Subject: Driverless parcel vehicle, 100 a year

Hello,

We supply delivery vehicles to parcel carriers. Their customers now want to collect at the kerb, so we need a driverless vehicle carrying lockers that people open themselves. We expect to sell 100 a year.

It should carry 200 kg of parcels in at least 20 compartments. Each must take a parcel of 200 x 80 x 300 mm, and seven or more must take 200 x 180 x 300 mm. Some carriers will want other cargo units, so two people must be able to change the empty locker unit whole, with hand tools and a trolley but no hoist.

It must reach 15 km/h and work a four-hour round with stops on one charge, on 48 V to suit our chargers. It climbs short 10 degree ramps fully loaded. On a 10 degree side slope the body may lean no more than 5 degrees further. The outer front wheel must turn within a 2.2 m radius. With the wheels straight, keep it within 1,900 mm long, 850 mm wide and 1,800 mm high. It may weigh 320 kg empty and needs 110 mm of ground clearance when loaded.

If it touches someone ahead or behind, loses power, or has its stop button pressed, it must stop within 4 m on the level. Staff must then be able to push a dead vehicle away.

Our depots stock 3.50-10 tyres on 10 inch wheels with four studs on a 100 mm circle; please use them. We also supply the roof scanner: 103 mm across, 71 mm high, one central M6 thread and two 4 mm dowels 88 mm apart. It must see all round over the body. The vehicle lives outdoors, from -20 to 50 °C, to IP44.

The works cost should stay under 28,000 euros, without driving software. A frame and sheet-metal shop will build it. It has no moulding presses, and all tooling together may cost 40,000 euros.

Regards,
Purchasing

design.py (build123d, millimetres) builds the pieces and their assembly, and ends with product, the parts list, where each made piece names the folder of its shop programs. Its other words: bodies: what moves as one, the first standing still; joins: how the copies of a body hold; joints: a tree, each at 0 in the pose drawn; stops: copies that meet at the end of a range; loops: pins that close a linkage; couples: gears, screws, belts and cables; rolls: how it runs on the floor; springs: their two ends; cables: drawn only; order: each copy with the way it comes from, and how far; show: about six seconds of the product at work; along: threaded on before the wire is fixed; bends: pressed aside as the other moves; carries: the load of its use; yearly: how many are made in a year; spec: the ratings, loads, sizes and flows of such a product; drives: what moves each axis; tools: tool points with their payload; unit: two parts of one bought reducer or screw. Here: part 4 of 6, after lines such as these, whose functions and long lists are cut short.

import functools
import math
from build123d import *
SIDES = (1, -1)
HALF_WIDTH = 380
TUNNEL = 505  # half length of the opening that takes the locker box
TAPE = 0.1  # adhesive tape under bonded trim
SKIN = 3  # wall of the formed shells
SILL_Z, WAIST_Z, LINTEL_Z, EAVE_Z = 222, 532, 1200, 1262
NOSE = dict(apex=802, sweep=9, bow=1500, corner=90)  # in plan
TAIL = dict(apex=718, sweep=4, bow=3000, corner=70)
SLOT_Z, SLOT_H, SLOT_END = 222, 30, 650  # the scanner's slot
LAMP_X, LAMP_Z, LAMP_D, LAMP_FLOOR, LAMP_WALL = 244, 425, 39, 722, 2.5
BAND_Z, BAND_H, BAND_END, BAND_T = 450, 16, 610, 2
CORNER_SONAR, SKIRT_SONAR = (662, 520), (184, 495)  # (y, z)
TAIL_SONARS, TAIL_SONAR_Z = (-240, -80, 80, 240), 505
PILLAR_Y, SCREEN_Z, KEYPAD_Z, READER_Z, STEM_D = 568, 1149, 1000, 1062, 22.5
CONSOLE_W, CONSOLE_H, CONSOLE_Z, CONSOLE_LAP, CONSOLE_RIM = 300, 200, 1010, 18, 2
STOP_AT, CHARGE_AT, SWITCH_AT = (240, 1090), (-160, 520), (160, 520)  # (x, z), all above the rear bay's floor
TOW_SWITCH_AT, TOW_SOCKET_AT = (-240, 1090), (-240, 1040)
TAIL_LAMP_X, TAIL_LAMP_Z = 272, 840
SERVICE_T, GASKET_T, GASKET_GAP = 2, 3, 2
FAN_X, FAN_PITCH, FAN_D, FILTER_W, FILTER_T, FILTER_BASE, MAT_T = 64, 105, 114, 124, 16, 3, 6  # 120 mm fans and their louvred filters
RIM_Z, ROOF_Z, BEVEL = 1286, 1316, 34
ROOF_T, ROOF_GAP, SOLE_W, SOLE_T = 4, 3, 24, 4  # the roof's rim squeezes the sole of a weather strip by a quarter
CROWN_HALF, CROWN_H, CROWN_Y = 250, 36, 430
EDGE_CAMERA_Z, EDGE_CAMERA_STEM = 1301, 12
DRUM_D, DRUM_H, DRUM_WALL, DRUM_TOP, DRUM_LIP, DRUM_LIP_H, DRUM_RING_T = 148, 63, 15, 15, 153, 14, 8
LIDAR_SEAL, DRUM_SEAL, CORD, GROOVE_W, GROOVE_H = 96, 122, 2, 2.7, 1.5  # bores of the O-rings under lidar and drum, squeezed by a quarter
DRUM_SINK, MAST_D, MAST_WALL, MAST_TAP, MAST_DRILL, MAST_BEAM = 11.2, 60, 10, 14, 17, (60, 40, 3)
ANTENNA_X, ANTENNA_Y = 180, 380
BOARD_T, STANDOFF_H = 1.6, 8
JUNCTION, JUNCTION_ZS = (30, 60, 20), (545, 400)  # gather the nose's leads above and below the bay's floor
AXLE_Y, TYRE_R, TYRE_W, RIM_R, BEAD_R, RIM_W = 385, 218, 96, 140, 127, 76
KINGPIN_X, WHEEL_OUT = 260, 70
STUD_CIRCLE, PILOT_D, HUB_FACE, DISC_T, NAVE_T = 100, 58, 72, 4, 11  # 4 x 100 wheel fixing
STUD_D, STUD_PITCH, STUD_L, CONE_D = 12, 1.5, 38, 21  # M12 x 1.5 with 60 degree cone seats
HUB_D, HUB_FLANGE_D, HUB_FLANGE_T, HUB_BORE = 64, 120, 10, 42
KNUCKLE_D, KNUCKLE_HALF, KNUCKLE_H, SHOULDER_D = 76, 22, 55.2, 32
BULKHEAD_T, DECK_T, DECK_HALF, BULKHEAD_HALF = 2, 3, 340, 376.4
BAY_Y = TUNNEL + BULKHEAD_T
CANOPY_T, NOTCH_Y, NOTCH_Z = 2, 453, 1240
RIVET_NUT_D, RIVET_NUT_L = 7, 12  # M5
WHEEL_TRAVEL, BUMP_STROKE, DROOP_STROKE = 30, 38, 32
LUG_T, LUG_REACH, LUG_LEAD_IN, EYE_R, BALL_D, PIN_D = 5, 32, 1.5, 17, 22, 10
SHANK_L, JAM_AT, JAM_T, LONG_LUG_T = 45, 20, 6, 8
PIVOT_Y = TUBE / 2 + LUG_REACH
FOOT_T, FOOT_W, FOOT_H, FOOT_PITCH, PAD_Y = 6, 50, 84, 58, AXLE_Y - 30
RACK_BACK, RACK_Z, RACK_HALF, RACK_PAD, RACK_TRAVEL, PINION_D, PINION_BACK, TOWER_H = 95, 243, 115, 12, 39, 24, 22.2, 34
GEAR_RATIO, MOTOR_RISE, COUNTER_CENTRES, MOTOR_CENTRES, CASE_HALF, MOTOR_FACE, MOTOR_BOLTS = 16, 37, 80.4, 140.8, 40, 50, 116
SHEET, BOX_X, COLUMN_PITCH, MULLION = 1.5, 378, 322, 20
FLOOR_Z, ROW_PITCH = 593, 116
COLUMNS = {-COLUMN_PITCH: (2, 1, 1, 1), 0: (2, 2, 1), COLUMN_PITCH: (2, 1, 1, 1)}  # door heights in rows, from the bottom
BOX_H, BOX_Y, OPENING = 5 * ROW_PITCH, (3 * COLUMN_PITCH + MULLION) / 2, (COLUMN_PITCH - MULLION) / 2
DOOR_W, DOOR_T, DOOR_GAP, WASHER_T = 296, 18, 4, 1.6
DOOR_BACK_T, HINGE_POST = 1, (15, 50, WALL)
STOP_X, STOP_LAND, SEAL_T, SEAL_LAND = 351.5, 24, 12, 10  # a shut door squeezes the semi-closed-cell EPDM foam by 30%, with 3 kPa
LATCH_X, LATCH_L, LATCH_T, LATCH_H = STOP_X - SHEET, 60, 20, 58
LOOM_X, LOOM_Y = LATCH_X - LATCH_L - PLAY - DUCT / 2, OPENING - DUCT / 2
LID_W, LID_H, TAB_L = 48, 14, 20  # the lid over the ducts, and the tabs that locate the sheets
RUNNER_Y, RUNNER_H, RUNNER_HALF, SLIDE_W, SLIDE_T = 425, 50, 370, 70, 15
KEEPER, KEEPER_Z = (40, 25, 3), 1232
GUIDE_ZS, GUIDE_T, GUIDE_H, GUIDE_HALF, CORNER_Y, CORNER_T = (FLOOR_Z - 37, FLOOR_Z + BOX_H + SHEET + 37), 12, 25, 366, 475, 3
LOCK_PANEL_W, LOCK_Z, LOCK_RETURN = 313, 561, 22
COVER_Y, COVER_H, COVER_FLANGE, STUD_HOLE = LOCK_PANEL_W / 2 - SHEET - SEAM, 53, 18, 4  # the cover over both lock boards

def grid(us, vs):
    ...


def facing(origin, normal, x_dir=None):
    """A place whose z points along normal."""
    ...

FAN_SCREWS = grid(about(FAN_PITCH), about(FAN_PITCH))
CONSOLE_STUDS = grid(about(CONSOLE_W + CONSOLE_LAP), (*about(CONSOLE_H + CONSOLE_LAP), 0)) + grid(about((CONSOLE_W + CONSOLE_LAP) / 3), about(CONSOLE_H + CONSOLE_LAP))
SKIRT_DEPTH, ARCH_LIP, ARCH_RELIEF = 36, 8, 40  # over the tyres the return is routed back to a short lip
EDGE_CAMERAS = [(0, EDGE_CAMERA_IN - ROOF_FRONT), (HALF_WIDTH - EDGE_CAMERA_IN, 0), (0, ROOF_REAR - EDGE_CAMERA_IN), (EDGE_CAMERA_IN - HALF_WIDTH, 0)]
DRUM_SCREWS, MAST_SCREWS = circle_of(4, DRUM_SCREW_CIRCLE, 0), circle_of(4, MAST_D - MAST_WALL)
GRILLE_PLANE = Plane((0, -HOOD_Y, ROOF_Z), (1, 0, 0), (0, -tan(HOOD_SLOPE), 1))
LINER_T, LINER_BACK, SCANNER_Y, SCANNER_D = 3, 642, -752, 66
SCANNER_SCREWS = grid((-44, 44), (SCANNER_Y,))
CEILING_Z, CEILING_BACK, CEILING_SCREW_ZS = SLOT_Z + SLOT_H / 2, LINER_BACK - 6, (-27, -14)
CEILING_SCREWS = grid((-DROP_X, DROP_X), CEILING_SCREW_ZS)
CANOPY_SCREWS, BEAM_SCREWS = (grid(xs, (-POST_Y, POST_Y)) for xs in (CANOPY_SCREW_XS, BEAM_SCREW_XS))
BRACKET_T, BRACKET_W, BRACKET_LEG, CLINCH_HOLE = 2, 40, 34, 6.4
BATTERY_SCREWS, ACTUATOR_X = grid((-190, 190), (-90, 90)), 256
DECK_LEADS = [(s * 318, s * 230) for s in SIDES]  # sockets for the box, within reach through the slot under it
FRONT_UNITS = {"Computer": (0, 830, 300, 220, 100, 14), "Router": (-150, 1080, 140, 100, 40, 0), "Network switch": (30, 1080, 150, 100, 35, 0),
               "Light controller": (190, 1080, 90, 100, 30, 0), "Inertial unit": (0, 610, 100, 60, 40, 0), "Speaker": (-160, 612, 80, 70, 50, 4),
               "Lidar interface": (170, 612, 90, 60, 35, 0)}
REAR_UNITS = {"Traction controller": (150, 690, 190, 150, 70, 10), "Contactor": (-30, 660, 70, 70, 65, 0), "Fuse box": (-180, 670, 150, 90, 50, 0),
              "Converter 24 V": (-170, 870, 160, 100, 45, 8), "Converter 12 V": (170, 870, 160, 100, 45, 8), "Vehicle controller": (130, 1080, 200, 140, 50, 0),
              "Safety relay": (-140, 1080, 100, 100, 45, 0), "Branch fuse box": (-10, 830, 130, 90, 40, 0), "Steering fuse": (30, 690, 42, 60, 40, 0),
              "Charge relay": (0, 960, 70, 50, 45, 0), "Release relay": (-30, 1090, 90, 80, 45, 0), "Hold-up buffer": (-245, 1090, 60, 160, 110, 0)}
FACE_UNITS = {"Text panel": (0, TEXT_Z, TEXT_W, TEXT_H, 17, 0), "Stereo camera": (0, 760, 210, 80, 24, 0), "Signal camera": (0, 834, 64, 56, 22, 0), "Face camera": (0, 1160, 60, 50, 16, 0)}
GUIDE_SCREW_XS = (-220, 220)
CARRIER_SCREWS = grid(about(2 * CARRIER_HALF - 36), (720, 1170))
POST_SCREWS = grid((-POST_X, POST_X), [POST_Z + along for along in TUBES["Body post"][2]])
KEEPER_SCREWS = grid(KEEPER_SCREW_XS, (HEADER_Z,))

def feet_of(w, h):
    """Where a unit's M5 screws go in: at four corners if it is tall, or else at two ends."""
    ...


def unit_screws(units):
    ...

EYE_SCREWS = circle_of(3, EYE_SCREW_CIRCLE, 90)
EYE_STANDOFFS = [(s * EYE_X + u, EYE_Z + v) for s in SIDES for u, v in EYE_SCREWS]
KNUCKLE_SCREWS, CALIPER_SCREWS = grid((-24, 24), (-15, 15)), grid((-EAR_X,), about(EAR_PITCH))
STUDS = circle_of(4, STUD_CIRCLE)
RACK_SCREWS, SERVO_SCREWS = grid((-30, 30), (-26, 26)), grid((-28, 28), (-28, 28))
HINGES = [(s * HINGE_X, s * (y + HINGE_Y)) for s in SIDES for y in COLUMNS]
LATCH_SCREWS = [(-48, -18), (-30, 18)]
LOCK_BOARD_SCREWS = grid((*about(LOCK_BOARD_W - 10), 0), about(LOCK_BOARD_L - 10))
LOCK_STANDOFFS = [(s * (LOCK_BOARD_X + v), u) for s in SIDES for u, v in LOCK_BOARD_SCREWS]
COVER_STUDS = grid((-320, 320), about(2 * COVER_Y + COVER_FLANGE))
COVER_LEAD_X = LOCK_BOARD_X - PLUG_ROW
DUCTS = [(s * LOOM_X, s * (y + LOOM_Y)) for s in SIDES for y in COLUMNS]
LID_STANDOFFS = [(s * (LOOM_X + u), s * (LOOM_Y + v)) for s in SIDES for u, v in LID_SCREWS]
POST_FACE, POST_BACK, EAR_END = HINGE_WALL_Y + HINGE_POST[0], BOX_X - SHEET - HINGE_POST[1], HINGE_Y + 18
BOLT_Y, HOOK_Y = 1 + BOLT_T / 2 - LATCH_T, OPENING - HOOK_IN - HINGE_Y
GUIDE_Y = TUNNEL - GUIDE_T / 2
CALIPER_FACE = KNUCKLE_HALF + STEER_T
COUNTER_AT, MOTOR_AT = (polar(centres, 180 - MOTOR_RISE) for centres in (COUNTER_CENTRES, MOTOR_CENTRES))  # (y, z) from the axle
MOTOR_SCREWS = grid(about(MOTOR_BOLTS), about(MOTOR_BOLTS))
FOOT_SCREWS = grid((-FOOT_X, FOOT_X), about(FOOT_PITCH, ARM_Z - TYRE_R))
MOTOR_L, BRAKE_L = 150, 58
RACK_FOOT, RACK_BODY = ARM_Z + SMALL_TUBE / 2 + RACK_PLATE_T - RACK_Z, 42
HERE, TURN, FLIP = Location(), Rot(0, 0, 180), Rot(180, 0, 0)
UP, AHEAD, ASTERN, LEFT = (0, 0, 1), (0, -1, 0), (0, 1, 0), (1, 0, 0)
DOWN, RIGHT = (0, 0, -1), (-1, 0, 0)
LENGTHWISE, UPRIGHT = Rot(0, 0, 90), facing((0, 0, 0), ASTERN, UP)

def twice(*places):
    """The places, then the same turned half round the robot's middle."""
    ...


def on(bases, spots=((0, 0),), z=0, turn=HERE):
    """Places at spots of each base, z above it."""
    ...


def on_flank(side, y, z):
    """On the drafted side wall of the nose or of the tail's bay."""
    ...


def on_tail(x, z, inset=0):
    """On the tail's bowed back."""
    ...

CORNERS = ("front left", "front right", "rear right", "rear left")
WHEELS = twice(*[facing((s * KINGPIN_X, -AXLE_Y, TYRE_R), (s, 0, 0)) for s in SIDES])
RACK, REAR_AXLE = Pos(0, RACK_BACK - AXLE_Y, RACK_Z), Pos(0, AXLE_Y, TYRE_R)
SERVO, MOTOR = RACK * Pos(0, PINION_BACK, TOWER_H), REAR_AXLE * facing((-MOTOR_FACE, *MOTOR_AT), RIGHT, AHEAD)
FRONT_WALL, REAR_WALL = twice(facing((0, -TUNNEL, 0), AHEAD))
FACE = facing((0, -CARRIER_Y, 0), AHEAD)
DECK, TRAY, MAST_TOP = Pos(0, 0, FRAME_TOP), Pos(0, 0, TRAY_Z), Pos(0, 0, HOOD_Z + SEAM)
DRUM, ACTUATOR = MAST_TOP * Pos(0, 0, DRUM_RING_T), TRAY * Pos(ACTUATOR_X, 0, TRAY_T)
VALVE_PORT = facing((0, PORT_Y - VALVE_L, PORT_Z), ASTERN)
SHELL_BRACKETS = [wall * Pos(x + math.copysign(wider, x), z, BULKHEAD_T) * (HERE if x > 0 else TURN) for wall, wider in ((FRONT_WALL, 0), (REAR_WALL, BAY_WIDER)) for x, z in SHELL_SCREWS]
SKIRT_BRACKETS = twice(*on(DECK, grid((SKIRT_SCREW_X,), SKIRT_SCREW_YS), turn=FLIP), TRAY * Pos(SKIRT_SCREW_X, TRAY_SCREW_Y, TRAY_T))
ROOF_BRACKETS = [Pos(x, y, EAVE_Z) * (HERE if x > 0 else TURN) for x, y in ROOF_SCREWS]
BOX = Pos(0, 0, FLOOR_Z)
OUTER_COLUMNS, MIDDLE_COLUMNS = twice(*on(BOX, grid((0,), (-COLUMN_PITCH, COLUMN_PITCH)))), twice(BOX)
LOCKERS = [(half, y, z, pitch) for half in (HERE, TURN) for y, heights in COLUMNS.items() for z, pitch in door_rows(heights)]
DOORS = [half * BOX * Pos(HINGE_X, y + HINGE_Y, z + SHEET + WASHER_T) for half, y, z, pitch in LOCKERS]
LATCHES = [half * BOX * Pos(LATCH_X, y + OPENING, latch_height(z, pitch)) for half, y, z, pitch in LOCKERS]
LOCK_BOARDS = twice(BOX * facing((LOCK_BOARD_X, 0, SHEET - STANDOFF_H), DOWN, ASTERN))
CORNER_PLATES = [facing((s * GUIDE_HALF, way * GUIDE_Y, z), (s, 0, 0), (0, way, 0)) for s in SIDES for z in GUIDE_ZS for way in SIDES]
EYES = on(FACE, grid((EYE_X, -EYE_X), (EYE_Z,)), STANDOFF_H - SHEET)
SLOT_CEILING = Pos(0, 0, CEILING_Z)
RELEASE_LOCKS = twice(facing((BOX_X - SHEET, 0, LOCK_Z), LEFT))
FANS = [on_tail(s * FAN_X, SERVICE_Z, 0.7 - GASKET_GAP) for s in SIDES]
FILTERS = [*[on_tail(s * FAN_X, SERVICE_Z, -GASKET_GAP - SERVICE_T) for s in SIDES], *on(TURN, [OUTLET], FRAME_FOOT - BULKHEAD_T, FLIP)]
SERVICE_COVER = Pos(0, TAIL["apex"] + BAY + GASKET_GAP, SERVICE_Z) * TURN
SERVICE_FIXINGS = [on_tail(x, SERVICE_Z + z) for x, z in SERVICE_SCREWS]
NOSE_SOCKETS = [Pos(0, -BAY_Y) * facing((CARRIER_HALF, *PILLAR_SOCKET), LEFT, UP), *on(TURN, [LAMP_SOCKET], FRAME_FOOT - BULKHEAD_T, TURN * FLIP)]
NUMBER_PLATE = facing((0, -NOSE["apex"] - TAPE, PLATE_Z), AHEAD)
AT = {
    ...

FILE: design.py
    "Input pinion": [REAR_AXLE * Pos(0, *MOTOR_AT)],
    "Motor stator": [MOTOR],
    "Motor rotor": [MOTOR],
    "Parking brake": on(MOTOR, z=MOTOR_L),
    "Motor screw": on(MOTOR, MOTOR_SCREWS, 10),
    "Brake disc": WHEELS,
    "Caliper": WHEELS[::2],
    "Mirrored caliper": WHEELS[1::2],
    "Caliper screw": on(WHEELS, CALIPER_SCREWS, KNUCKLE_HALF, FLIP),
    "Wheel": WHEELS,
    "Tyre": WHEELS,
    "Wheel nut": on(WHEELS, STUDS, HUB_FACE + DISC_T + NAVE_T),

    "Front bulkhead": [FRONT_WALL],
    "Rear bulkhead": [REAR_WALL],
    "Bulkhead screw": on([FRONT_WALL, REAR_WALL], POST_SCREWS, turn=FLIP),
    "Guide rail": twice(*[Pos(0, -GUIDE_Y, z) for z in GUIDE_ZS]),
    "Guide screw": on([FRONT_WALL, REAR_WALL], grid(GUIDE_SCREW_XS, GUIDE_ZS), BULKHEAD_T),
    "Keeper": twice(Pos(0, -TUNNEL, KEEPER_Z)),
    "Keeper screw": on([FRONT_WALL, REAR_WALL], KEEPER_SCREWS, -KEEPER[2], FLIP),
    **{name: on(FRONT_WALL, [unit[:2]], BULKHEAD_T) for name, unit in FRONT_UNITS.items()},
    **{name: on(REAR_WALL, [unit[:2]], BULKHEAD_T) for name, unit in REAR_UNITS.items()},
    **{name: on(FACE, [unit[:2]]) for name, unit in FACE_UNITS.items()},
    "Front bay screw": on(FRONT_WALL, unit_screws(FRONT_UNITS), turn=FLIP),
    "Carrier screw": on(FRONT_WALL, CARRIER_SCREWS, turn=FLIP),
    "Rear bay screw": on(REAR_WALL, unit_screws(REAR_UNITS), turn=FLIP),
    "Face carrier": [Pos(0, -BAY_Y)],
    "Carrier nut": on(FRONT_WALL, CARRIER_SCREWS, BULKHEAD_T + SHEET),
    "Face screw": on(FACE, unit_screws(FACE_UNITS), -SHEET, FLIP),
    "Eye standoff": on(FACE, EYE_STANDOFFS, -SHEET),
    "Eye grommet": on(EYES, z=-STANDOFF_H),
    "Eye board": EYES,
    "Eye ring": on(EYES, z=BOARD_T),
    "Eye screw": on(EYES, EYE_SCREWS, BOARD_T),
    "Canopy": [Pos(0, 0, EAVE_Z)],
    "Canopy screw": on(HERE, CANOPY_SCREWS, EAVE_Z),
    "Antenna": twice(Pos(-ANTENNA_X, -ANTENNA_Y, EAVE_Z)),
    "Mast beam": [Pos(0, 0, EAVE_Z + MAST_BEAM[1] / 2) * LENGTHWISE],
    "Mast": [Pos(0, 0, EAVE_Z + MAST_BEAM[1])],
    "Beam grommet": [Pos(0, 0, EAVE_Z + MAST_BEAM[1] - MAST_BEAM[2])],
    "Beam screw": on(HERE, BEAM_SCREWS, EAVE_Z + MAST_BEAM[2]),

    "Box floor": [BOX],
    "Box top": on(BOX, z=BOX_H),
    "Centre wall": [BOX],
    "End wall": twice(BOX * Pos(0, -BOX_Y)),
    "Outer partition": OUTER_COLUMNS,
    "Middle partition": MIDDLE_COLUMNS,
    "Shelf": [half * BOX * Pos(0, y, z) for half, y, z, pitch in LOCKERS if z],
    "Outer duct": on(OUTER_COLUMNS, [(LOOM_X, LOOM_Y)], SHEET),
    "Middle duct": on(MIDDLE_COLUMNS, [(LOOM_X, LOOM_Y)], SHEET),
    "Duct grommet": on(BOX, DUCTS[1::3], SHEET, FLIP),
    "Duct lid": on(MIDDLE_COLUMNS, [(LOOM_X, LOOM_Y)], BOX_H),
    "Lid standoff": on(BOX, LID_STANDOFFS, BOX_H),
    "Lid screw": on(BOX, LID_STANDOFFS, BOX_H + LID_H + SHEET),
    "Outer door stop": on(OUTER_COLUMNS, [(STOP_X - SHEET, 0)]),
    "Middle door stop": on(MIDDLE_COLUMNS, [(STOP_X - SHEET, 0)]),
    "Outer door seal": on(OUTER_COLUMNS, [(STOP_X, 0)]),
    "Middle door seal": on(MIDDLE_COLUMNS, [(STOP_X, 0)]),
    "Small door": [place for place, locker in zip(DOORS, LOCKERS) if locker[3] == ROW_PITCH],
    "Tall door": [place for place, locker in zip(DOORS, LOCKERS) if locker[3] > ROW_PITCH],
    "Small door back": [place for place, locker in zip(DOORS, LOCKERS) if locker[3] == ROW_PITCH],
    "Tall door back": [place for place, locker in zip(DOORS, LOCKERS) if locker[3] > ROW_PITCH],
    "Door hook": [place * Pos(0, HOOK_Y, (locker[3] - DOOR_GAP) / 2) for place, locker in zip(DOORS, LOCKERS)],
    "Hinge post": twice(*[BOX * facing((POST_BACK + HINGE_POST[1] / 2, y + POST_FACE - HINGE_POST[0] / 2, (BOX_H + SHEET) / 2), LEFT, UP) for y in COLUMNS]),
    "Door washer": on(DOORS, z=-WASHER_T),
    "Hinge rod": on(BOX, HINGES, BOX_H + SHEET),
    "Hinge nut": on(BOX, HINGES, turn=FLIP),
    "Latch": LATCHES,
    "Latch bolt": LATCHES,
    "Latch screw": [latch * facing((u, -LATCH_T, v), AHEAD) for latch in LATCHES for u, v in LATCH_SCREWS],
    "Latch nut": [latch * facing((u, SHEET, v), ASTERN) for latch in LATCHES for u, v in LATCH_SCREWS],
    "Runner": twice(BOX * Pos(0, -RUNNER_Y, -RUNNER_H / 2)),
    "Runner cap": twice(*[BOX * facing((RUNNER_HALF, s * RUNNER_Y, -RUNNER_H / 2), LEFT) for s in SIDES]),
    "Corner block": [*twice(*on(BOX, grid((GUIDE_HALF,), (-CORNER_Y, CORNER_Y)), turn=FLIP)), *twice(*on(BOX, grid((GUIDE_HALF,), (-CORNER_Y, CORNER_Y)), BOX_H + SHEET))],
    "Corner plate": CORNER_PLATES,
    "Corner screw": on(CORNER_PLATES, [(CORNER_Y - GUIDE_Y, 0), (0, 0)], CORNER_T),
    "Lock panel": twice(facing((BOX_X - 2 * SHEET, 0, LOCK_Z), LEFT)),
    "Release lock": RELEASE_LOCKS,
    "Lock standoff": on(BOX, LOCK_STANDOFFS, SHEET, FLIP),
    "Lock board": LOCK_BOARDS,
    "Lock cover": [BOX],
    "Cover stud": on(BOX, COVER_STUDS, SHEET),
    "Cover nut": on(BOX, COVER_STUDS, -SHEET, FLIP),
    "Cover grommet": twice(BOX * facing((COVER_LEAD_X, COVER_Y - SHEET, -RUNNER_H / 2), ASTERN)),
    "Lock board screw": on(LOCK_BOARDS, LOCK_BOARD_SCREWS, BOARD_T),

    **{name: [HERE] for name in ("Nose", "Face frame", "Face window", "Left lamp housing", "Right lamp housing", "Left lamp lens", "Right lamp lens", "Tail", "Roof", "Hood")},
    "Lamp band": [Pos(0, -NOSE["apex"] - TAPE, BAND_Z)],
    "Plate holder": [NUMBER_PLATE, NUMBER_PLATE * TURN],
    "Number plate": [NUMBER_PLATE],
    "Head lamp": [facing((s * LAMP_X, -LAMP_FLOOR - LAMP_WALL, LAMP_Z), AHEAD) for s in SIDES],
    "Lamp grommet": [facing((s * LAMP_X, -LAMP_FLOOR - LAMP_WALL, LAMP_Z), ASTERN) for s in SIDES],
    "Indicator": [Pos(0, 0, BAND_Z) * Rot(0, turn, 0) for turn in (0, 180)],
    "Slot floor": [Pos(0, 0, SLOT_Z - SLOT_H / 2 - LINER_T)],
    "Slot ceiling": [SLOT_CEILING],

    "Ceiling screw": on(SLOT_CEILING * facing((0, -CEILING_BACK, 0), AHEAD), CEILING_SCREWS),
    "Scanner": on(SLOT_CEILING, [(0, SCANNER_Y)], LINER_T),
    "Scanner screw": on(SLOT_CEILING, SCANNER_SCREWS, turn=FLIP),
    "Nose sonar": on([on_flank(s, -CORNER_SONAR[0], CORNER_SONAR[1]) for s in SIDES], z=-TAPE / 2),
    "Nose junction": [facing((0, SKIN + TAPE - NOSE["apex"], z), ASTERN, RIGHT) for z in JUNCTION_ZS],
    "Nose socket": NOSE_SOCKETS,
    "Nose plug": on(NOSE_SOCKETS, z=10),
    "Skirt sonar": twice(*[facing((HALF_WIDTH + 0.05, s * SKIRT_SONAR[0], SKIRT_SONAR[1]), LEFT) for s in SIDES]),
    "Tail sonar": [on_tail(x, TAIL_SONAR_Z) for x in TAIL_SONARS],
    "Pillar screen": [on_flank(s, s * PILLAR_Y, SCREEN_Z) for s in (-1, 1)],
    "Keypad": [on_flank(s, s * PILLAR_Y, KEYPAD_Z) for s in (-1, 1)],
    "Card reader": [on_flank(-s, s * PILLAR_Y, READER_Z) for s in (-1, 1)],
    "Tail lamp": [on_tail(s * TAIL_LAMP_X, TAIL_LAMP_Z) for s in SIDES],
    "Console": [on_tail(0, CONSOLE_Z)],
    "Console gasket": [on_tail(0, CONSOLE_Z)],
    "Stop button": [on_tail(*STOP_AT)],
    "Service switch": on(on_tail(*SWITCH_AT), z=-SKIN - 0.12),
    "Charge socket": [on_tail(*CHARGE_AT)],
    "Tow switch": [on_tail(*TOW_SWITCH_AT)],
    "Tow socket": [on_tail(*TOW_SOCKET_AT)],
    "Console nut": [on_tail(0, CONSOLE_Z) * Pos(u, v, -SKIN - 0.05 - (abs(u) + 4) ** 2 / (2 * TAIL["bow"])) * FLIP for u, v in CONSOLE_STUDS],
    "Switch nut": [*on([on_tail(*STOP_AT), on_tail(*TOW_SWITCH_AT)], z=-SKIN - 0.08, turn=FLIP), on_tail(*SWITCH_AT)],
    "Socket nut": on(on_tail(*CHARGE_AT), z=-SKIN - 0.18, turn=FLIP),
    "Panel nut": on(DECK, DECK_LEADS, turn=FLIP) + on(RELEASE_LOCKS, z=-SHEET, turn=FLIP) + on(on_tail(*TOW_SOCKET_AT), z=-SKIN - 0.08, turn=FLIP)
    + [socket * Pos(0, 0, -wall) * FLIP for socket, wall in zip(NOSE_SOCKETS, (SHEET, BULKHEAD_T))],
    "Service cover": [SERVICE_COVER],
    "Service gasket": on(SERVICE_COVER, [(0, GASKET_T)]),
    "Service nut": on(SERVICE_FIXINGS, z=-SKIN - 2 * TAPE, turn=FLIP),
    "Service screw": on(SERVICE_FIXINGS, z=GASKET_GAP + SERVICE_T - 0.04),
    "Filter louvre": FILTERS,
    "Filter mat": FILTERS,
    "Outlet screw": on(FILTERS[2], FAN_SCREWS, FILTER_BASE),
    "Outlet nut": on(FILTERS[2], FAN_SCREWS, -BULKHEAD_T, FLIP),
    "Fan": FANS,
    "Fan screw": on(FILTERS[:2], FAN_SCREWS, FILTER_BASE),
    "Fan nut": on(FANS, FAN_SCREWS, -25, FLIP),
    "Shell bracket": SHELL_BRACKETS,
    "Shell nut": on(SHELL_BRACKETS, z=BRACKET_T),
    "Shell screw": on(SHELL_BRACKETS, z=-BULKHEAD_T, turn=FLIP),
    "Skirt": twice(facing((HALF_WIDTH - SKIRT_DEPTH, 0, 0), LEFT)),
    "Skirt bracket": SKIRT_BRACKETS,
    "Skirt nut": on(SKIRT_BRACKETS, z=BRACKET_T),
    "Skirt screw": on(SKIRT_BRACKETS, z=-DECK_T, turn=FLIP),
    "Roof bracket": ROOF_BRACKETS,
    "Roof nut": on(ROOF_BRACKETS, z=BRACKET_T),
    "Roof screw": on(ROOF_BRACKETS, z=-CANOPY_T, turn=FLIP),
    "Weather strip": [Pos(0, 0, EAVE_Z)],
    "Roof grommet": [Pos(0, 0, ROOF_Z + CROWN_H - ROOF_T)],
    "Edge camera": [Pos(x, y, EDGE_CAMERA_Z) * Rot(0, 0, 90 * k) for k, (x, y) in enumerate(EDGE_CAMERAS)],
    "Grille": twice(GRILLE_PLANE.offset(0.05).location),
    "Lidar drum": [DRUM],
    "Drum ring": [MAST_TOP],
    "Drum seal": on(DRUM, z=CORD / 2 - GROOVE_H),
    "Lidar seal": on(DRUM, z=DRUM_H + CORD / 2 - GROOVE_H),
    "Mast screw": on(DRUM, MAST_SCREWS),
    "Drum screw": on(DRUM, DRUM_SCREWS, DRUM_H),
    "Lidar": on(DRUM, z=DRUM_H),
    "Lidar screw": on(DRUM, z=DRUM_H - DRUM_TOP, turn=FLIP),
}


def placed(name, piece):
    return [place * piece for place in AT[name]]


# ---------------------------------------------------------------- pieces

STEEL, STRONG_STEEL, GEAR_STEEL, SHEET_ALLOY, BAR_ALLOY = "mild steel S235", "structural steel S355", "case-hardening steel 16MnCr5", "aluminium 5052-H32", "aluminium 6061-T6"
SILVER, BLACK, ZINC, PLASTIC, RUBBER = "#b9bcc0 paint", "#121214 paint", "zinc steel", "#141416 plastic", "black rubber"
AXLE_UNIT = "rigid drive axle with 16:1 two-stage helical gearbox, differential, bearings and seals"
MOTOR_UNIT = "brushless motor 48 V 1500 W 3000 rpm with 1024-line encoder and 16 N m spring-applied brake"
RACK_UNIT = "steering rack and pinion, 78 mm stroke"
SERVO_UNIT = "servo motor 48 V 200 W with 30:1 planetary gearbox, absolute encoder, safe torque off and 1.3 N m spring-applied brake"
DAMPER_UNIT = "coil-over damper, 217 between centres, 70 stroke, with bump stop and spherical bearings"
ROD_END_UNIT = "heavy-duty rod end ball joint 10 x M12 with misalignment spacers"
PIVOT_UNIT = "spherical plain bearing GE 10 FW, 10 x 22 x 12, with two spacers"
LATCH_UNIT = "solenoid latch 12 V 24 W pulsed, 25 N pull, with sprung bolt, ejector and door switch"
FILTER_UNIT = "louvred fan filter 120 with mat, IP54"


def made(folder, material, finish):
    return {"folder": folder, "material": material, "finish": finish}


def bought(what, grams, finish, material="PC", threads=()):
    return {"bought": what, "grams": grams, "finish": finish, "material": material, "threads": threads}


def tapped(d, mouths, depth, male=False, fine=None):
    pitch = fine or {4: 0.7, 5: 0.8, 6: 1, 8: 1.25, 10: 1.5, 12: 1.75}[d]
    return [{"male": male, "d": d, "pitch": pitch, "from": mouth.position, "to": (mouth * Pos(0, 0, depth)).position} for mouth in mouths]


def boxed(what, grams, finish, unit):
    return bought(what, grams, finish, "PC" if "plastic" in finish else BAR_ALLOY, tapped(5, on(HERE, feet_of(*unit[2:4])), 12))


PIECES = {
    "Rail": made("rail", STEEL, BLACK),
    "End member": made("end_member", STEEL, BLACK),
    "Cross member": made("cross_member", STEEL, BLACK),
    "Hanger": made("hanger", STEEL, BLACK),
    "Brace": made("brace", STEEL, BLACK),
    "Battery tray": made("battery_tray", STEEL, BLACK),
    "Battery guide": made("battery_guide", STEEL, BLACK),
    "Keel": made("keel", STEEL, BLACK),
    "Sill": made("sill", STEEL, BLACK),
    "Drop post": made("drop_post", STEEL, BLACK),
    "Body post": made("body_post", STEEL, BLACK),
    "Header": made("header", STEEL, BLACK),
    "Front bumper arm": made("front_bumper_arm", STEEL, BLACK),
    "Rear bumper arm": made("rear_bumper_arm", STEEL, BLACK),
    "Bumper bar": made("bumper_bar", STEEL, BLACK),
    "Contact edge": bought("safety contact edge 24 V, normally closed, 650 long", 520, "#26282c rubber", "rubber EPDM"),
    "Lug": made("lug", STEEL, BLACK),
    "Cable rung": made("cable_rung", STEEL, BLACK),
    "Liner tab": made("liner_tab", STEEL, BLACK),
    "Scanner post": made("scanner_post", STEEL, BLACK),
    "Rivet nut": bought("knurled rivet nut M5, flush head", 2, ZINC, STEEL, tapped(5, on(FLIP, z=5), RIVET_NUT_L - 5)),
    "Deck": made("deck", SHEET_ALLOY, BLACK),
    "Deck screw": {"bought": "ISO7380 M5x16 with nylon patch", "finish": "stainless steel"},
    "Box socket": bought("M12 panel socket, 4 poles, 4 A, M16 fixing", 18, "chrome", "brass C360", tapped(16, [FLIP], 14, True, 1.5) + tapped(12, on(HERE, z=2), 8, fine=1)),
    "Box plug": bought("M12 angled plug, 4 poles, 4 A", 16, PLASTIC, "PA6", tapped(12, [FLIP], 7, True, 1)),
    "Front bay floor": made("front_bay_floor", SHEET_ALLOY, BLACK),
    "Rear bay floor": made("rear_bay_floor", SHEET_ALLOY, BLACK),
    "Front floor seal": bought("self-adhesive EPDM sponge strip 10 x 6, 1170 long", 11, "black foam", "foam"),
    "Rear floor seal": bought("self-adhesive EPDM sponge strip 10 x 6, 1070 long", 10, "black foam", "foam"),
    "Floor screw": {"bought": "ISO7380 M5x16 with nylon patch", "finish": "stainless steel"},
    "Bay grommet": bought("multi-cable membrane grommet 56, IP65", 9, RUBBER, "rubber EPDM"),
    "Bay drain": bought("duckbill drain grommet 16 for 2 mm walls", 3, RUBBER, "rubber EPDM"),
    "Arch liner": made("arch_liner", SHEET_ALLOY, BLACK),
    "Liner screw": {"bought": "ISO7380 M5x12 with nylon patch", "finish": "stainless steel"},
    "Slide strip": made("slide_strip", "acetal (POM)", PLASTIC),
    "Side guide": made("side_guide", "acetal (POM)", PLASTIC),
    "Strip screw": {"bought": "ISO7380 M5x45 with nylon patch", "finish": "stainless steel"},
    "Battery": bought("lithium battery pack 48 V 40 Ah with BMS protection, thermistor and 100 A fuse", 26000, "#2d4f86 paint", STEEL, tapped(8, on(HERE, BATTERY_SCREWS), 16)),
    "Brake actuator": bought("electro-hydraulic brake actuator 12 V 120 W, 45 bar, with tandem cylinder, pressure sensor, reservoir, and accumulator behind a normally open 3/2 valve 24 V",
                             3300, "aluminium", BAR_ALLOY, tapped(8, on(HERE, grid((0,), (-60, 60))), 16) + tapped(10, [VALVE_PORT * FLIP], 11, fine=1)),
    "Brake valve": bought("brake proportioning valve M10 x 1, ratio 0.3", 75, ZINC, STEEL, tapped(10, [FLIP], 9, True, 1)),
    "Tray screw": {"bought": "ISO4762 M8x16 with thread lock"},
    "Apex block": made("apex_block", STEEL, BLACK),
    "Apex eye": made("apex_eye", STRONG_STEEL, BLACK),
    "Pivot bearing": bought(PIVOT_UNIT, 8, "steel", "bearing steel 100Cr6"),
    "Pivot ball": bought(PIVOT_UNIT, 18, "steel", "bearing steel 100Cr6"),
    "Pivot clip": {**bought("lugless internal circlip 22 x 1 for a DIN 472 groove", 1, "steel", "stainless spring steel 301"), "flexible": True},
    "Front arm tube": made("front_arm_tube", STEEL, BLACK),
    "Rear arm tube": made("rear_arm_tube", STEEL, BLACK),
    "Arm foot": made("arm_foot", STEEL, BLACK),
    "Foot screw": {"bought": "ISO4762 M10x20 with thread lock"},
    "Rod end": bought(ROD_END_UNIT, 75, ZINC, "alloy steel 42CrMo4", tapped(12, [facing((EYE_R, 0, 0), LEFT)], SHANK_L - EYE_R, True)),
    "Rod end ball": bought(ROD_END_UNIT, 30, "steel", "stainless steel 420"),
    "Jam nut": {"bought": "ISO4035 M12"},
    "Lateral rod": made("lateral_rod", STEEL, ZINC),
    "Damper": bought(DAMPER_UNIT, 560, BLACK, STEEL),
    "Damper rod": bought(DAMPER_UNIT, 210, "chrome", "steel C45"),
    "Damper ball": bought(DAMPER_UNIT, 30, "steel", "stainless steel 420"),
    "Bump stop": bought(DAMPER_UNIT, 14, RUBBER, "rubber NR"),
    "Spring retainer": bought("slotted spring retainer 60 x 12", 40, "aluminium", BAR_ALLOY),
    "Road spring": made("road_spring", "spring steel", "#c0281e paint"),
    "Eye bolt": {"bought": "ISO4762 M10x50"},
    "Arm bolt": {"bought": "ISO4762 M10x50"},
    "Eye nut": {"bought": "ISO7040 M10"},
    "Roll bar": made("roll_bar", "alloy steel 42CrMo4", BLACK),
    "Bar pad": made("bar_pad", STEEL, BLACK),
    "Bar block": bought("half of a split anti-roll bar bearing 16 mm, polymer lined", 32, "aluminium", BAR_ALLOY),
    "Bar screw": {"bought": "ISO4762 M8x35 with thread lock"},
    "Bar eye": made("bar_eye", STEEL, BLACK),
    "Bar bush": bought("flanged anti-roll bar bush 16 x 30", 11, RUBBER, "rubber NBR"),
    "Front beam": made("front_beam", STEEL, BLACK),
    "Arm plate": made("arm_plate", STEEL, BLACK),
    "Lock stop": made("lock_stop", STEEL, BLACK),
    "Fork plate": made("fork_plate", STRONG_STEEL, BLACK),
    "Long lug": made("long_lug", STEEL, BLACK),
    "Rack plate": made("rack_plate", STEEL, BLACK),
    "Knuckle": made("knuckle", "alloy steel 42CrMo4", ZINC),
    "Grease nipple": bought("grease nipple DIN 71412 A M6", 3, ZINC, STEEL, tapped(6, [FLIP], 5.5, True)),
    "Kingpin bush": made("kingpin_bush", "phosphor bronze", "bronze"),
    "Kingpin": made("kingpin", "steel C45", ZINC),
    "Axle washer": made("axle_washer", STEEL, ZINC),
    "Axle nut": {"bought": "ISO7040 M12"},
    "Left steering arm": made("left_steering_arm", STRONG_STEEL, ZINC),
    "Right steering arm": made("right_steering_arm", STRONG_STEEL, ZINC),
    "Knuckle screw": {"bought": "ISO7380 M8x25 with thread lock"},
    "Hub": made("hub", "steel C45", ZINC),
    "Inboard bearing inner ring": {"bought": "BEARING 6205"},
    "Inboard bearing outer ring": {"bought": "BEARING 6205"},
    "Outboard bearing inner ring": {"bought": "BEARING 6204"},
    "Outboard bearing outer ring": {"bought": "BEARING 6204"},
    "Wheel stud": bought("knurled wheel stud M12 x 1.5 x 38, grade 10.9", 38, ZINC, "bolt steel 23MnB4", tapped(STUD_D, on(FLIP, z=HUB_FLANGE_T + 2), STUD_L - HUB_FLANGE_T - 2, True, STUD_PITCH)),
    "Rack housing": bought(RACK_UNIT, 520, "aluminium", "aluminium A356", tapped(8, on(HERE, RACK_SCREWS, RACK_FOOT), 13) + tapped(5, on(Pos(0, PINION_BACK), SERVO_SCREWS, TOWER_H - 10), 10)),
    "Rack bar": bought(RACK_UNIT, 640, "steel", "steel C45", tapped(10, on(HERE, grid((-RACK_HALF, RACK_HALF), (0,)), -RACK_PAD), 2 * RACK_PAD)),
    "Rack pinion": bought(RACK_UNIT, 135, "steel", GEAR_STEEL),
    "Bellows": bought(RACK_UNIT, 12, RUBBER, "rubber EPDM"),
    "Rack screw": {"bought": "ISO4762 M8x16 with thread lock"},
    "Steering servo": bought(SERVO_UNIT, 2650, BLACK, BAR_ALLOY),
    "Servo shaft": bought(SERVO_UNIT, 65, "steel", "steel C45"),
    "Servo screw": {"bought": "ISO4762 M5x16 with thread lock"},
    "Tie rod": made("tie_rod", STEEL, ZINC),
    "Tie screw": {"bought": "ISO4762 M10x45 with thread lock"},
    "Axle housing": bought(AXLE_UNIT, 9800, BLACK, STEEL, tapped(10, [facing((x, PAD_Y - AXLE_Y, z), ASTERN) for x, z in FOOT_SCREWS], 17)
                                   + tapped(8, on(facing((-MOTOR_FACE, *MOTOR_AT), LEFT), MOTOR_SCREWS), 12)),
    "Half shaft": bought(AXLE_UNIT, 2400, "steel", "steel C45", tapped(STUD_D, on(HERE, STUDS, HUB_FACE), STUD_L - HUB_FLANGE_T, True, STUD_PITCH)),
    "Differential": bought(AXLE_UNIT, 2400, "steel", GEAR_STEEL),
    "Countershaft": bought(AXLE_UNIT, 1050, "steel", GEAR_STEEL),
    "Input pinion": bought(AXLE_UNIT, 95, "steel", GEAR_STEEL),
    "Motor stator": bought(MOTOR_UNIT, 5400, "aluminium", BAR_ALLOY),
    "Motor rotor": bought(MOTOR_UNIT, 3200, "steel", "steel C45"),
    "Parking brake": bought(MOTOR_UNIT, 1900, BLACK, STEEL),
    "Motor screw": {"bought": "ISO4762 M8x20 with thread lock"},
    "Brake disc": bought("brake disc 180 x 4, 4 x 100", 980, "steel", "stainless steel 420"),
    **{name: bought(f"hydraulic brake caliper, {hand} hand, 25 mm piston, M10 x 1 port, bleed nipple on top", 520, "#c0281e paint", "aluminium A356", tapped(8, on(HERE, CALIPER_SCREWS, CALIPER_FACE), 14))
       for name, hand in (("Caliper", "left"), ("Mirrored caliper", "right"))},
    "Caliper screw": {"bought": "ISO4762 M8x25 with thread lock"},
    "Wheel": bought("cast alloy wheel 10 x 2.5, 4 x 100, with valve", 1950, "polished aluminium", "aluminium A356"),
    "Tyre": bought("tubeless tyre 3.50-10, 4 ply", 2500, RUBBER, "rubber NR"),
    "Wheel nut": bought("closed wheel nut M12 x 1.5 with 60 degree cone seat, 19 across flats", 38, "chrome", "bolt steel 23MnB4", tapped(STUD_D, on(HERE, z=-5), 22, fine=STUD_PITCH)),
    "Front bulkhead": made("front_bulkhead", SHEET_ALLOY, BLACK),
    "Rear bulkhead": made("rear_bulkhead", SHEET_ALLOY, BLACK),
    "Bulkhead screw": {"bought": "ISO7380 M5x16 with nylon patch", "finish": "stainless steel"},
    "Guide rail": made("guide_rail", BAR_ALLOY, BLACK),
    "Guide screw": {"bought": "ISO7380 M5x12 with nylon patch", "finish": "stainless steel"},
    "Keeper": made("keeper", BAR_ALLOY, BLACK),
    "Keeper screw": {"bought": "ISO7380 M5x16 with nylon patch", "finish": "stainless steel"},
    "Computer": boxed("fanless driving computer 24 V 120 W", 5200, "#4a4e55 paint", FRONT_UNITS["Computer"]),
    "Router": boxed("5G router 12 V 10 W", 500, PLASTIC, FRONT_UNITS["Router"]),
    "Network switch": boxed("Ethernet switch 12 V 30 W, 16 ports, 8 with PoE", 550, "#3c5a78 paint", FRONT_UNITS["Network switch"]),
    "Light controller": boxed("LED controller and audio amplifier 12 V", 250, PLASTIC, FRONT_UNITS["Light controller"]),
    "Inertial unit": boxed("GNSS inertial unit 12 V 4 W", 350, "#b5651d paint", FRONT_UNITS["Inertial unit"]),
    "Speaker": boxed("speaker 8 ohm 10 W", 300, PLASTIC, FRONT_UNITS["Speaker"]),
    "Lidar interface": boxed("lidar interface box 12 V 10 W with time input", 200, PLASTIC, FRONT_UNITS["Lidar interface"]),
    "Traction controller": boxed("brushless motor controller 48 V 100 A with CAN and safe torque off", 2400, "aluminium", REAR_UNITS["Traction controller"]),
    "Contactor": boxed("main contactor 48 V 150 A, 24 V coil, with precharge", 450, PLASTIC, REAR_UNITS["Contactor"]),
    "Fuse box": boxed("fuse box 58 V with 100 A main fuse and 12 ways", 600, PLASTIC, REAR_UNITS["Fuse box"]),
    "Branch fuse box": boxed("blade fuse box 32 V with two buses of 6 ways and minus bar", 300, PLASTIC, REAR_UNITS["Branch fuse box"]),
    "Converter 24 V": boxed("DC converter 48 V to 24 V 15 A", 900, "aluminium", REAR_UNITS["Converter 24 V"]),
    "Converter 12 V": boxed("DC converter 48 V to 12 V 30 A", 900, "aluminium", REAR_UNITS["Converter 12 V"]),
    "Vehicle controller": boxed("vehicle control unit 12 V 8 W with CAN", 1100, "#4a4e55 paint", REAR_UNITS["Vehicle controller"]),
    "Safety relay": boxed("two-channel safety relay 24 V with radio stop, watchdog and delayed contacts", 350, "yellow plastic", REAR_UNITS["Safety relay"]),
    "Steering fuse": boxed("fuse holder 58 V with 15 A fuse", 60, PLASTIC, REAR_UNITS["Steering fuse"]),
    "Charge relay": boxed("DC relay 60 V 40 A, normally open, 12 V coil", 120, PLASTIC, REAR_UNITS["Charge relay"]),
    "Release relay": boxed("force-guided relay module 24 V 6 A, four changeover contacts, two fused diode inputs", 180, PLASTIC, REAR_UNITS["Release relay"]),
    "Hold-up buffer": boxed("DC UPS 24 V 5 A with 1.3 Ah sealed lead cells, timed output and supply-good contact", 1700, PLASTIC, REAR_UNITS["Hold-up buffer"]),
    "Text panel": boxed("LED matrix display 64 x 16, 12 V 20 W", 700, "#8f86c8 plastic", FACE_UNITS["Text panel"]),
    "Stereo camera": boxed("stereo camera 12 V 4 W", 420, "#55575c paint", FACE_UNITS["Stereo camera"]),
    "Signal camera": boxed("signal camera 12 V 2 W", 100, "#45474b paint", FACE_UNITS["Signal camera"]),
    "Face camera": boxed("face camera, PoE, 2 W", 100, "#1b1c1e paint", FACE_UNITS["Face camera"]),
    "Front bay screw": {"bought": "ISO7380 M5x12 with nylon patch", "finish": "stainless steel"},
    "Carrier screw": {"bought": "ISO7380 M5x8 with nylon patch", "finish": "stainless steel"},
    "Rear bay screw": {"bought": "ISO7380 M5x12 with nylon patch", "finish": "stainless steel"},
    "Face carrier": made("face_carrier", SHEET_ALLOY, BLACK),
    "Carrier nut": {"bought": "CLINCH M5"},
    "Face screw": {"bought": "ISO7380 M5x12 with nylon patch", "finish": "stainless steel"},
    "Eye standoff": {"bought": "STANDOFF M3x8"},
    "Eye grommet": bought("grommet 16 x 10", 1, RUBBER, "rubber EPDM"),
    "Eye board": made("eye_board", "FR4", PLASTIC),
    "Eye ring": made("eye_ring", "PA12", "white plastic"),
    "Eye screw": {"bought": "ISO7380 M3x6 with nylon patch"},
    "Canopy": made("canopy", SHEET_ALLOY, SILVER),
    "Canopy screw": {"bought": "ISO7380 M5x16 with nylon patch", "finish": "stainless steel"},
    "Antenna": bought("GNSS and 5G antenna", 320, "white plastic"),
    "Mast beam": made("mast_beam", BAR_ALLOY, BLACK),
    "Mast": made("mast", BAR_ALLOY, BLACK),
    "Beam grommet": bought("membrane grommet 24 x 18 for 3 mm walls", 3, RUBBER, "rubber EPDM"),
    "Beam screw": {"bought": "ISO7380 M5x16 with nylon patch", "finish": "stainless steel"},
    "Box floor": made("box_floor", SHEET_ALLOY, SILVER),
    "Box top": made("box_top", SHEET_ALLOY, SILVER),
    "Centre wall": made("centre_wall", SHEET_ALLOY, SILVER),
    "End wall": made("end_wall", SHEET_ALLOY, SILVER),
    "Outer partition": made("outer_partition", SHEET_ALLOY, SILVER),
    "Middle partition": made("middle_partition", SHEET_ALLOY, SILVER),
    "Shelf": made("shelf", SHEET_ALLOY, SILVER),
    "Outer duct": made("outer_duct", BAR_ALLOY, SILVER),
    "Middle duct": made("middle_duct", BAR_ALLOY, SILVER),
    "Duct grommet": bought("grommet 24 x 18 for 1.5 mm walls", 3, RUBBER, "rubber EPDM"),
    "Duct lid": made("duct_lid", SHEET_ALLOY, SILVER),
    "Lid standoff": {"bought": "STANDOFF M3x14"},
    "Lid screw": {"bought": "ISO7380 M3x6 with nylon patch"},
    "Outer door stop": made("outer_door_stop", SHEET_ALLOY, SILVER),
    "Middle door stop": made("middle_door_stop", SHEET_ALLOY, SILVER),
    "Outer door seal": made("outer_door_seal", "foam", "black foam"),
    "Middle door seal": made("middle_door_seal", "foam", "black foam"),
    "Small door": made("small_door", SHEET_ALLOY, "#a9adb1 paint"),
    "Tall door": made("tall_door", SHEET_ALLOY, "#a9adb1 paint"),
    "Small door back": made("small_door_back", SHEET_ALLOY, "#a9adb1 paint"),
    "Tall door back": made("tall_door_back", SHEET_ALLOY, "#a9adb1 paint"),
    "Door hook": made("door_hook", SHEET_ALLOY, "#a9adb1 paint"),
    "Hinge post": made("hinge_post", BAR_ALLOY, SILVER),
    "Door washer": {"bought": "NYLON M6"},
    "Hinge rod": made("hinge_rod", "stainless steel 304", "stainless steel"),
    "Hinge nut": {"bought": "ISO7040 M6"},
    "Latch": bought(LATCH_UNIT, 190, ZINC, STEEL),
    "Latch bolt": bought(LATCH_UNIT, 8, ZINC, STEEL),
    "Latch screw": {"bought": "ISO7380 M5x25 with nylon patch", "finish": "stainless steel"},
    "Latch nut": {"bought": "CLINCH M5"},
    "Runner": made("runner", BAR_ALLOY, SILVER),
    "Runner cap": made("runner_cap", SHEET_ALLOY, SILVER),
    "Corner block": made("corner_block", BAR_ALLOY, SILVER),
    "Corner plate": made("corner_plate", STEEL, ZINC),
    "Corner screw": {"bought": "ISO7380 M6x16 with security pin and nylon patch", "finish": "stainless steel"},
    "Lock panel": made("lock_panel", SHEET_ALLOY, SILVER),
    "Release lock": bought("key switch 16 mm, 12 V", 40, "chrome", "zinc", tapped(16, [FLIP], 26, True, 1.5)),
    "Lock standoff": {"bought": "STANDOFF M3x8"},
    "Lock board": made("lock_board", "FR4", "green plastic"),
    "Lock cover": made("lock_cover", SHEET_ALLOY, BLACK),
    "Cover stud": bought("thin-head clinch stud M4 x 10", 1, ZINC, STEEL, tapped(4, on(FLIP, z=SHEET + 0.5), 8, True)),
    "Cover nut": {"bought": "ISO10511 M4"},
    "Cover grommet": bought("membrane grommet 24 x 18 for 1.5 mm walls", 3, RUBBER, "rubber EPDM"),
    "Lock board screw": {"bought": "ISO7380 M3x6 with nylon patch"},
    "Nose": made("nose", "ABS", SILVER),
    "Face frame": made("face_frame", "ABS", BLACK),
    "Face window": made("face_window", "PC", "#202126 clear"),
    "Left lamp housing": made("left_lamp_housing", "PA12", PLASTIC),
    "Right lamp housing": made("right_lamp_housing", "PA12", PLASTIC),
    "Left lamp lens": made("left_lamp_lens", "PC", "#70747a clear"),
    "Right lamp lens": made("right_lamp_lens", "PC", "#70747a clear"),
    "Tail": made("tail", "ABS", SILVER),
    "Roof": made("roof", "ABS", BLACK),
    "Hood": made("hood", "ABS", SILVER),
    "Lamp band": made("lamp_band", "ABS", BLACK),
    "Plate holder": made("plate_holder", "PA12", PLASTIC),
    "Number plate": made("number_plate", SHEET_ALLOY, "#8d8c86 paint"),
    "Head lamp": bought("sealed LED projector lamp 12 V 3 W", 70, "chrome"),
    "Lamp grommet": bought("lamp mounting grommet 44 x 38", 5, RUBBER, "rubber EPDM"),
    "Indicator": bought("polyurethane-potted LED indicator strip 12 V 1 W", 8, "#3c3e42 plastic", "TPU"),
    "Slot floor": made("slot_floor", "ABS", PLASTIC),
    "Slot ceiling": made("slot_ceiling", SHEET_ALLOY, BLACK),
    "Ceiling screw": {"bought": "ISO7380 M5x12 with nylon patch", "finish": "stainless steel"},
    "Scanner": bought("planar laser scanner 24 V 4 W, 180 degrees", 400, "#1f7fb5 paint", BAR_ALLOY, tapped(5, on(HERE, grid((-44, 44), (0,))), 12)),
    "Scanner screw": {"bought": "ISO7380 M5x12 with nylon patch", "finish": "stainless steel"},
    "Nose sonar": bought("ultrasonic sensor 12 V", 15, PLASTIC),
    "Nose junction": bought("potted harness junction, 6 ways, IP67", 40, PLASTIC, "PA6"),
    "Nose socket": bought("M12 panel socket, 8 poles, 2 A, M16 fixing, IP67 with panel seal", 18, "chrome", "brass C360", tapped(16, [FLIP], 14, True, 1.5) + tapped(12, on(HERE, z=2), 8, fine=1)),
    "Nose plug": bought("M12 angled plug, 8 poles, 2 A, IP67", 16, PLASTIC, "PA6", tapped(12, [FLIP], 7, True, 1)),
    "Skirt sonar": bought("ultrasonic sensor 12 V", 15, PLASTIC),
    "Tail sonar": bought("ultrasonic sensor 12 V", 15, PLASTIC),
    "Pillar screen": bought("3.5 inch display 12 V 2 W", 90, PLASTIC),
    "Keypad": bought("12-key keypad 12 V", 160, "#c9cac4 plastic"),
    "Card reader": bought("card and code reader 12 V 1 W", 60, "#b3b0a0 plastic"),
    "Tail lamp": bought("LED tail lamp 12 V 3 W", 140, "#b01818 plastic"),
    "Console": bought("13 inch touch screen with camera 12 V 12 W, front IP65", 1500, BLACK, BAR_ALLOY, tapped(4, on(FLIP, CONSOLE_STUDS, 2), 14, True)),
    "Console gasket": bought("self-adhesive EPDM sponge panel gasket for the touch screen, 3 thick", 8, "black foam", "foam"),
    "Stop button": bought("emergency stop button 22 mm, two NC contacts 24 V, IP65 with panel seal", 60, "red plastic", threads=tapped(22, [FLIP], 40, True, 1.5)),
    "Service switch": bought("battery service switch 48 V 150 A, IP67 with panel seal and terminal boots", 150, PLASTIC, threads=tapped(22, [HERE], 16, True, 1.5)),
    "Charge socket": bought("touch-proof charge socket 58 V 20 A with pilot pins, NC plug switch and cap, IP67 with panel seal", 110, PLASTIC, threads=tapped(40, [FLIP], 36, True, 1.5)),
    "Tow switch": bought("spring-return key switch 22 mm, 24 V, IP65 with panel seal", 70, "chrome", "zinc", tapped(22, [FLIP], 40, True, 1.5)),
    "Tow socket": bought("M12 panel socket with cap, 4 poles, 4 A, M16 fixing, IP67 with panel seal", 24, "chrome", "brass C360", tapped(16, [FLIP], 14, True, 1.5)),
    "Console nut": {"bought": "ISO10511 M4"},
    "Switch nut": bought("serrated panel nut M22 x 1.5", 8, "chrome", "brass C360", tapped(22, [HERE], 6, fine=1.5)),
    "Socket nut": bought("serrated panel nut M40 x 1.5", 18, "chrome", "brass C360", tapped(40, [HERE], 6, fine=1.5)),
    "Panel nut": bought("serrated panel nut M16 x 1.5", 4, "chrome", "brass C360", tapped(16, [HERE], 4, fine=1.5)),
    "Service cover": made("service_cover", SHEET_ALLOY, SILVER),
    "Service gasket": bought("self-adhesive EPDM sponge strip 20 x 3, 1400 long", 12, "black foam", "foam"),
    "Service nut": bought("bond-on nut M5 with a base of 20", 4, "stainless steel", "stainless steel 304", tapped(5, [HERE], 5.2)),
    "Service screw": {"bought": "ISO7380 M5x16 with security pin and nylon patch", "finish": "stainless steel"},
    "Filter louvre": bought(FILTER_UNIT, 70, PLASTIC, "ABS"),
    "Filter mat": bought(FILTER_UNIT, 2, "black foam", "foam"),
    "Outlet screw": {"bought": "ISO7380 M4x10 with nylon patch", "finish": "stainless steel"},
    "Outlet nut": {"bought": "CLINCH M4"},
    "Fan": bought("fan 24 V 3 W, 120 x 25, with finger guard", 160, PLASTIC),
    "Fan screw": {"bought": "ISO7380 M4x40", "finish": "stainless steel"},
    "Fan nut": {"bought": "ISO10511 M4"},
    "Shell bracket": made("shell_bracket", SHEET_ALLOY, "aluminium"),
    "Shell nut": {"bought": "CLINCH M5"},
    "Shell screw": {"bought": "ISO4017 M5x8 with nylon patch", "finish": "stainless steel"},
    "Skirt": made("skirt", "ABS", SILVER),
    "Skirt bracket": made("skirt_bracket", SHEET_ALLOY, "aluminium"),
    "Skirt nut": {"bought": "CLINCH M5"},
    "Skirt screw": {"bought": "ISO7380 M5x8 with nylon patch", "finish": "stainless steel"},
    "Roof bracket": made("roof_bracket", SHEET_ALLOY, "aluminium"),
    "Roof nut": {"bought": "CLINCH M5"},
    "Roof screw": {"bought": "ISO7380 M5x8 with nylon patch", "finish": "stainless steel"},
    "Weather strip": bought("EPDM weather strip with sponge sole and drip lip, 4400 long", 420, RUBBER, "rubber EPDM"),
    "Roof grommet": bought("sealing grommet 66 x 60", 9, RUBBER, "rubber EPDM"),
    "Edge camera": bought("fisheye camera pod, PoE, 2 W", 25, PLASTIC),
    "Grille": made("grille", "ABS", BLACK),
    "Lidar drum": made("lidar_drum", BAR_ALLOY, "#26282b paint"),
    "Drum ring": made("drum_ring", SHEET_ALLOY, "#26282b paint"),
    "Drum seal": {"bought": f"ORING {DRUM_SEAL}x{CORD}", "material": "rubber EPDM", "finish": RUBBER},
    "Lidar seal": {"bought": f"ORING {LIDAR_SEAL}x{CORD}", "material": "rubber EPDM", "finish": RUBBER},
    "Mast screw": {"bought": "ISO4762 M5x20 with thread lock", "finish": "stainless steel"},
    "Drum screw": {"bought": "ISO10642 M5x70 with nylon patch", "finish": "stainless steel"},
    "Lidar": bought("16-line lidar 12 V 8 W, 360 degrees at 10 Hz", 830, "#4d6b6c paint", BAR_ALLOY, tapped(6, [HERE], 12)),
    "Lidar screw": {"bought": "ISO4762 M6x25 with thread lock"},
}


def copies(name, *numbers):
    return [f"{name}-{n}" for n in numbers or range(1, len(AT[name]) + 1)]


def every(*names):
    return [copy for name in names for copy in copies(name)]


def place_of(copy):
    name, number = copy.rsplit("-", 1)
    return AT[name][int(number) - 1]


def way_of(place, way=UP):
    return tuple(round(v, 4) + 0 for v in (place * Pos(*way)).position - place.position)


def share(name, k, count):
    """The k-th set of count copies."""
    return copies(name)[k * count:(k + 1) * count]


def rod_end(n):
    return [f"Rod end-{n}", f"Rod end ball-{n}"]


def link(rod, first):
    return [rod, *copies("Rod end", first, first + 1), *copies("Jam nut", first, first + 1)]


# ---------------------------------------------------------------- what moves

DOOR_KINDS = ["Small door" if locker[3] == ROW_PITCH else "Tall door" for locker in LOCKERS]
DOOR_COPIES = [f"{kind}-{DOOR_KINDS[:k + 1].count(kind)}" for k, kind in enumerate(DOOR_KINDS)]
COLUMN_KINDS = ["Outer {}-1", "Middle {}-1", "Outer {}-2", "Outer {}-3", "Middle {}-2", "Outer {}-4"]
LATCH_WALLS = [kind.format("partition") for kind in COLUMN_KINDS]
DOOR_STOPS = [kind.format("door stop") for kind in COLUMN_KINDS]
HINGE_WALLS = ["End wall-1", *LATCH_WALLS[:2], "End wall-2", *LATCH_WALLS[3:5]]
LOCKER_COLUMNS = [3 * (half is TURN) + list(COLUMNS).index(y) for half, y, *_ in LOCKERS]
SHELF_COLUMNS = [column for column, locker in zip(LOCKER_COLUMNS, LOCKERS) if locker[2]]
HANDS = ("left", "right")
CALIPERS = ["Caliper-1", "Mirrored caliper-1", "Caliper-2", "Mirrored caliper-2"]


def back_of(door_copy):
    return door_copy.replace("door", "door back")


BODIES = {
    "chassis": ["Rail-1"],
    "front axle": [*every("Front beam", "Lock stop", "Fork plate", "Long lug", "Bar eye", "Arm plate", "Front arm tube", "Rack plate", "Kingpin", "Rack housing", "Bellows", "Rack screw", "Steering servo", "Servo screw"),
                   "Apex block-1", "Apex eye-1", "Pivot bearing-1", "Pivot clip-1", "Rod end ball-2", *share("Lug", 4, 4), *copies("Axle washer", 1, 2), *copies("Axle nut", 1, 2),
                   *copies("Damper ball", 5, 6), *copies("Bar bush", 1, 2), *copies("Eye bolt", 9, 10, 13), *copies("Eye nut", 9, 10, 13)],
    "rear axle": [*every("Axle housing", "Rear arm tube", "Arm foot", "Foot screw", "Motor stator", "Parking brake", "Motor screw"), "Apex block-2", "Apex eye-2", "Pivot bearing-2", "Pivot clip-2", "Rod end ball-4",
                  *CALIPERS[2:], *share("Caliper screw", 1, 4), *copies("Damper ball", 7, 8), *copies("Bar bush", 3, 4),
                  *copies("Eye bolt", 11, 12, 14), *copies("Eye nut", 11, 12, 14)],
    "front lateral rod": link("Lateral rod-1", 1),
    "rear lateral rod": link("Lateral rod-2", 3),
    **{f"{corner} damper": [f"Damper-{n}", f"Road spring-{n}"] for n, corner in enumerate(CORNERS, 1)},
    **{f"{corner} damper rod": [f"Damper rod-{n}", f"Spring retainer-{n}", f"Bump stop-{n}"] for n, corner in enumerate(CORNERS, 1)},
    "rack": ["Rack bar-1", *copies("Tie screw"), *copies("Rod end ball", 5, 7)],
    "pinion": ["Rack pinion-1", "Servo shaft-1"],
    **{f"{hand} tie rod": link(f"Tie rod-{k + 1}", 5 + 2 * k) for k, hand in enumerate(HANDS)},
    **{f"{hand} knuckle": [*[f"{name}-{k + 1}" for name in ("Knuckle", "Grease nipple", "Inboard bearing inner ring", "Outboard bearing inner ring")], CALIPERS[k], f"{hand.title()} steering arm-1",
                           *copies("Kingpin bush", k + 1, k + 3), *share("Knuckle screw", k, 4), *share("Caliper screw", k, 2), f"Axle washer-{k + 3}", f"Axle nut-{k + 3}",
                           f"Rod end ball-{6 + 2 * k}", f"Arm bolt-{k + 1}", f"Eye nut-{15 + k}"] for k, hand in enumerate(HANDS)},
    **{f"{corner} wheel": [f"Wheel-{k + 1}", f"Tyre-{k + 1}", f"Brake disc-{k + 1}", *share("Wheel nut", k, 4), *own] for k, (corner, own) in enumerate(zip(CORNERS, [
        *[[f"Hub-{n}", f"Inboard bearing outer ring-{n}", f"Outboard bearing outer ring-{n}", *share("Wheel stud", n - 1, 4)] for n in (1, 2)], ["Half shaft-1"], ["Half shaft-2", "Differential-1"]]))},
    "countershaft": ["Countershaft-1"],
    "motor rotor": ["Motor rotor-1", "Input pinion-1"],
    **{f"door {n}": [copy, back_of(copy), f"Door hook-{n}"] for n, copy in enumerate(DOOR_COPIES, 1)},
    **{f"bolt {n}": [copy] for n, copy in enumerate(copies("Latch bolt"), 1)},
}


def joint(name, kind, base, moves, place, axis, **more):
    return {"name": name, "type": kind, "on": base, "moves": moves, "at": place.position, "axis": axis, **more}


BOUNCE = round(math.degrees(WHEEL_TRAVEL / (AXLE_Y - PIVOT_Y)), 1)
AXLE_ROLL = round(math.degrees(WHEEL_TRAVEL / (KINGPIN_X + WHEEL_OUT)), 1)
DOOR_SWING = 108
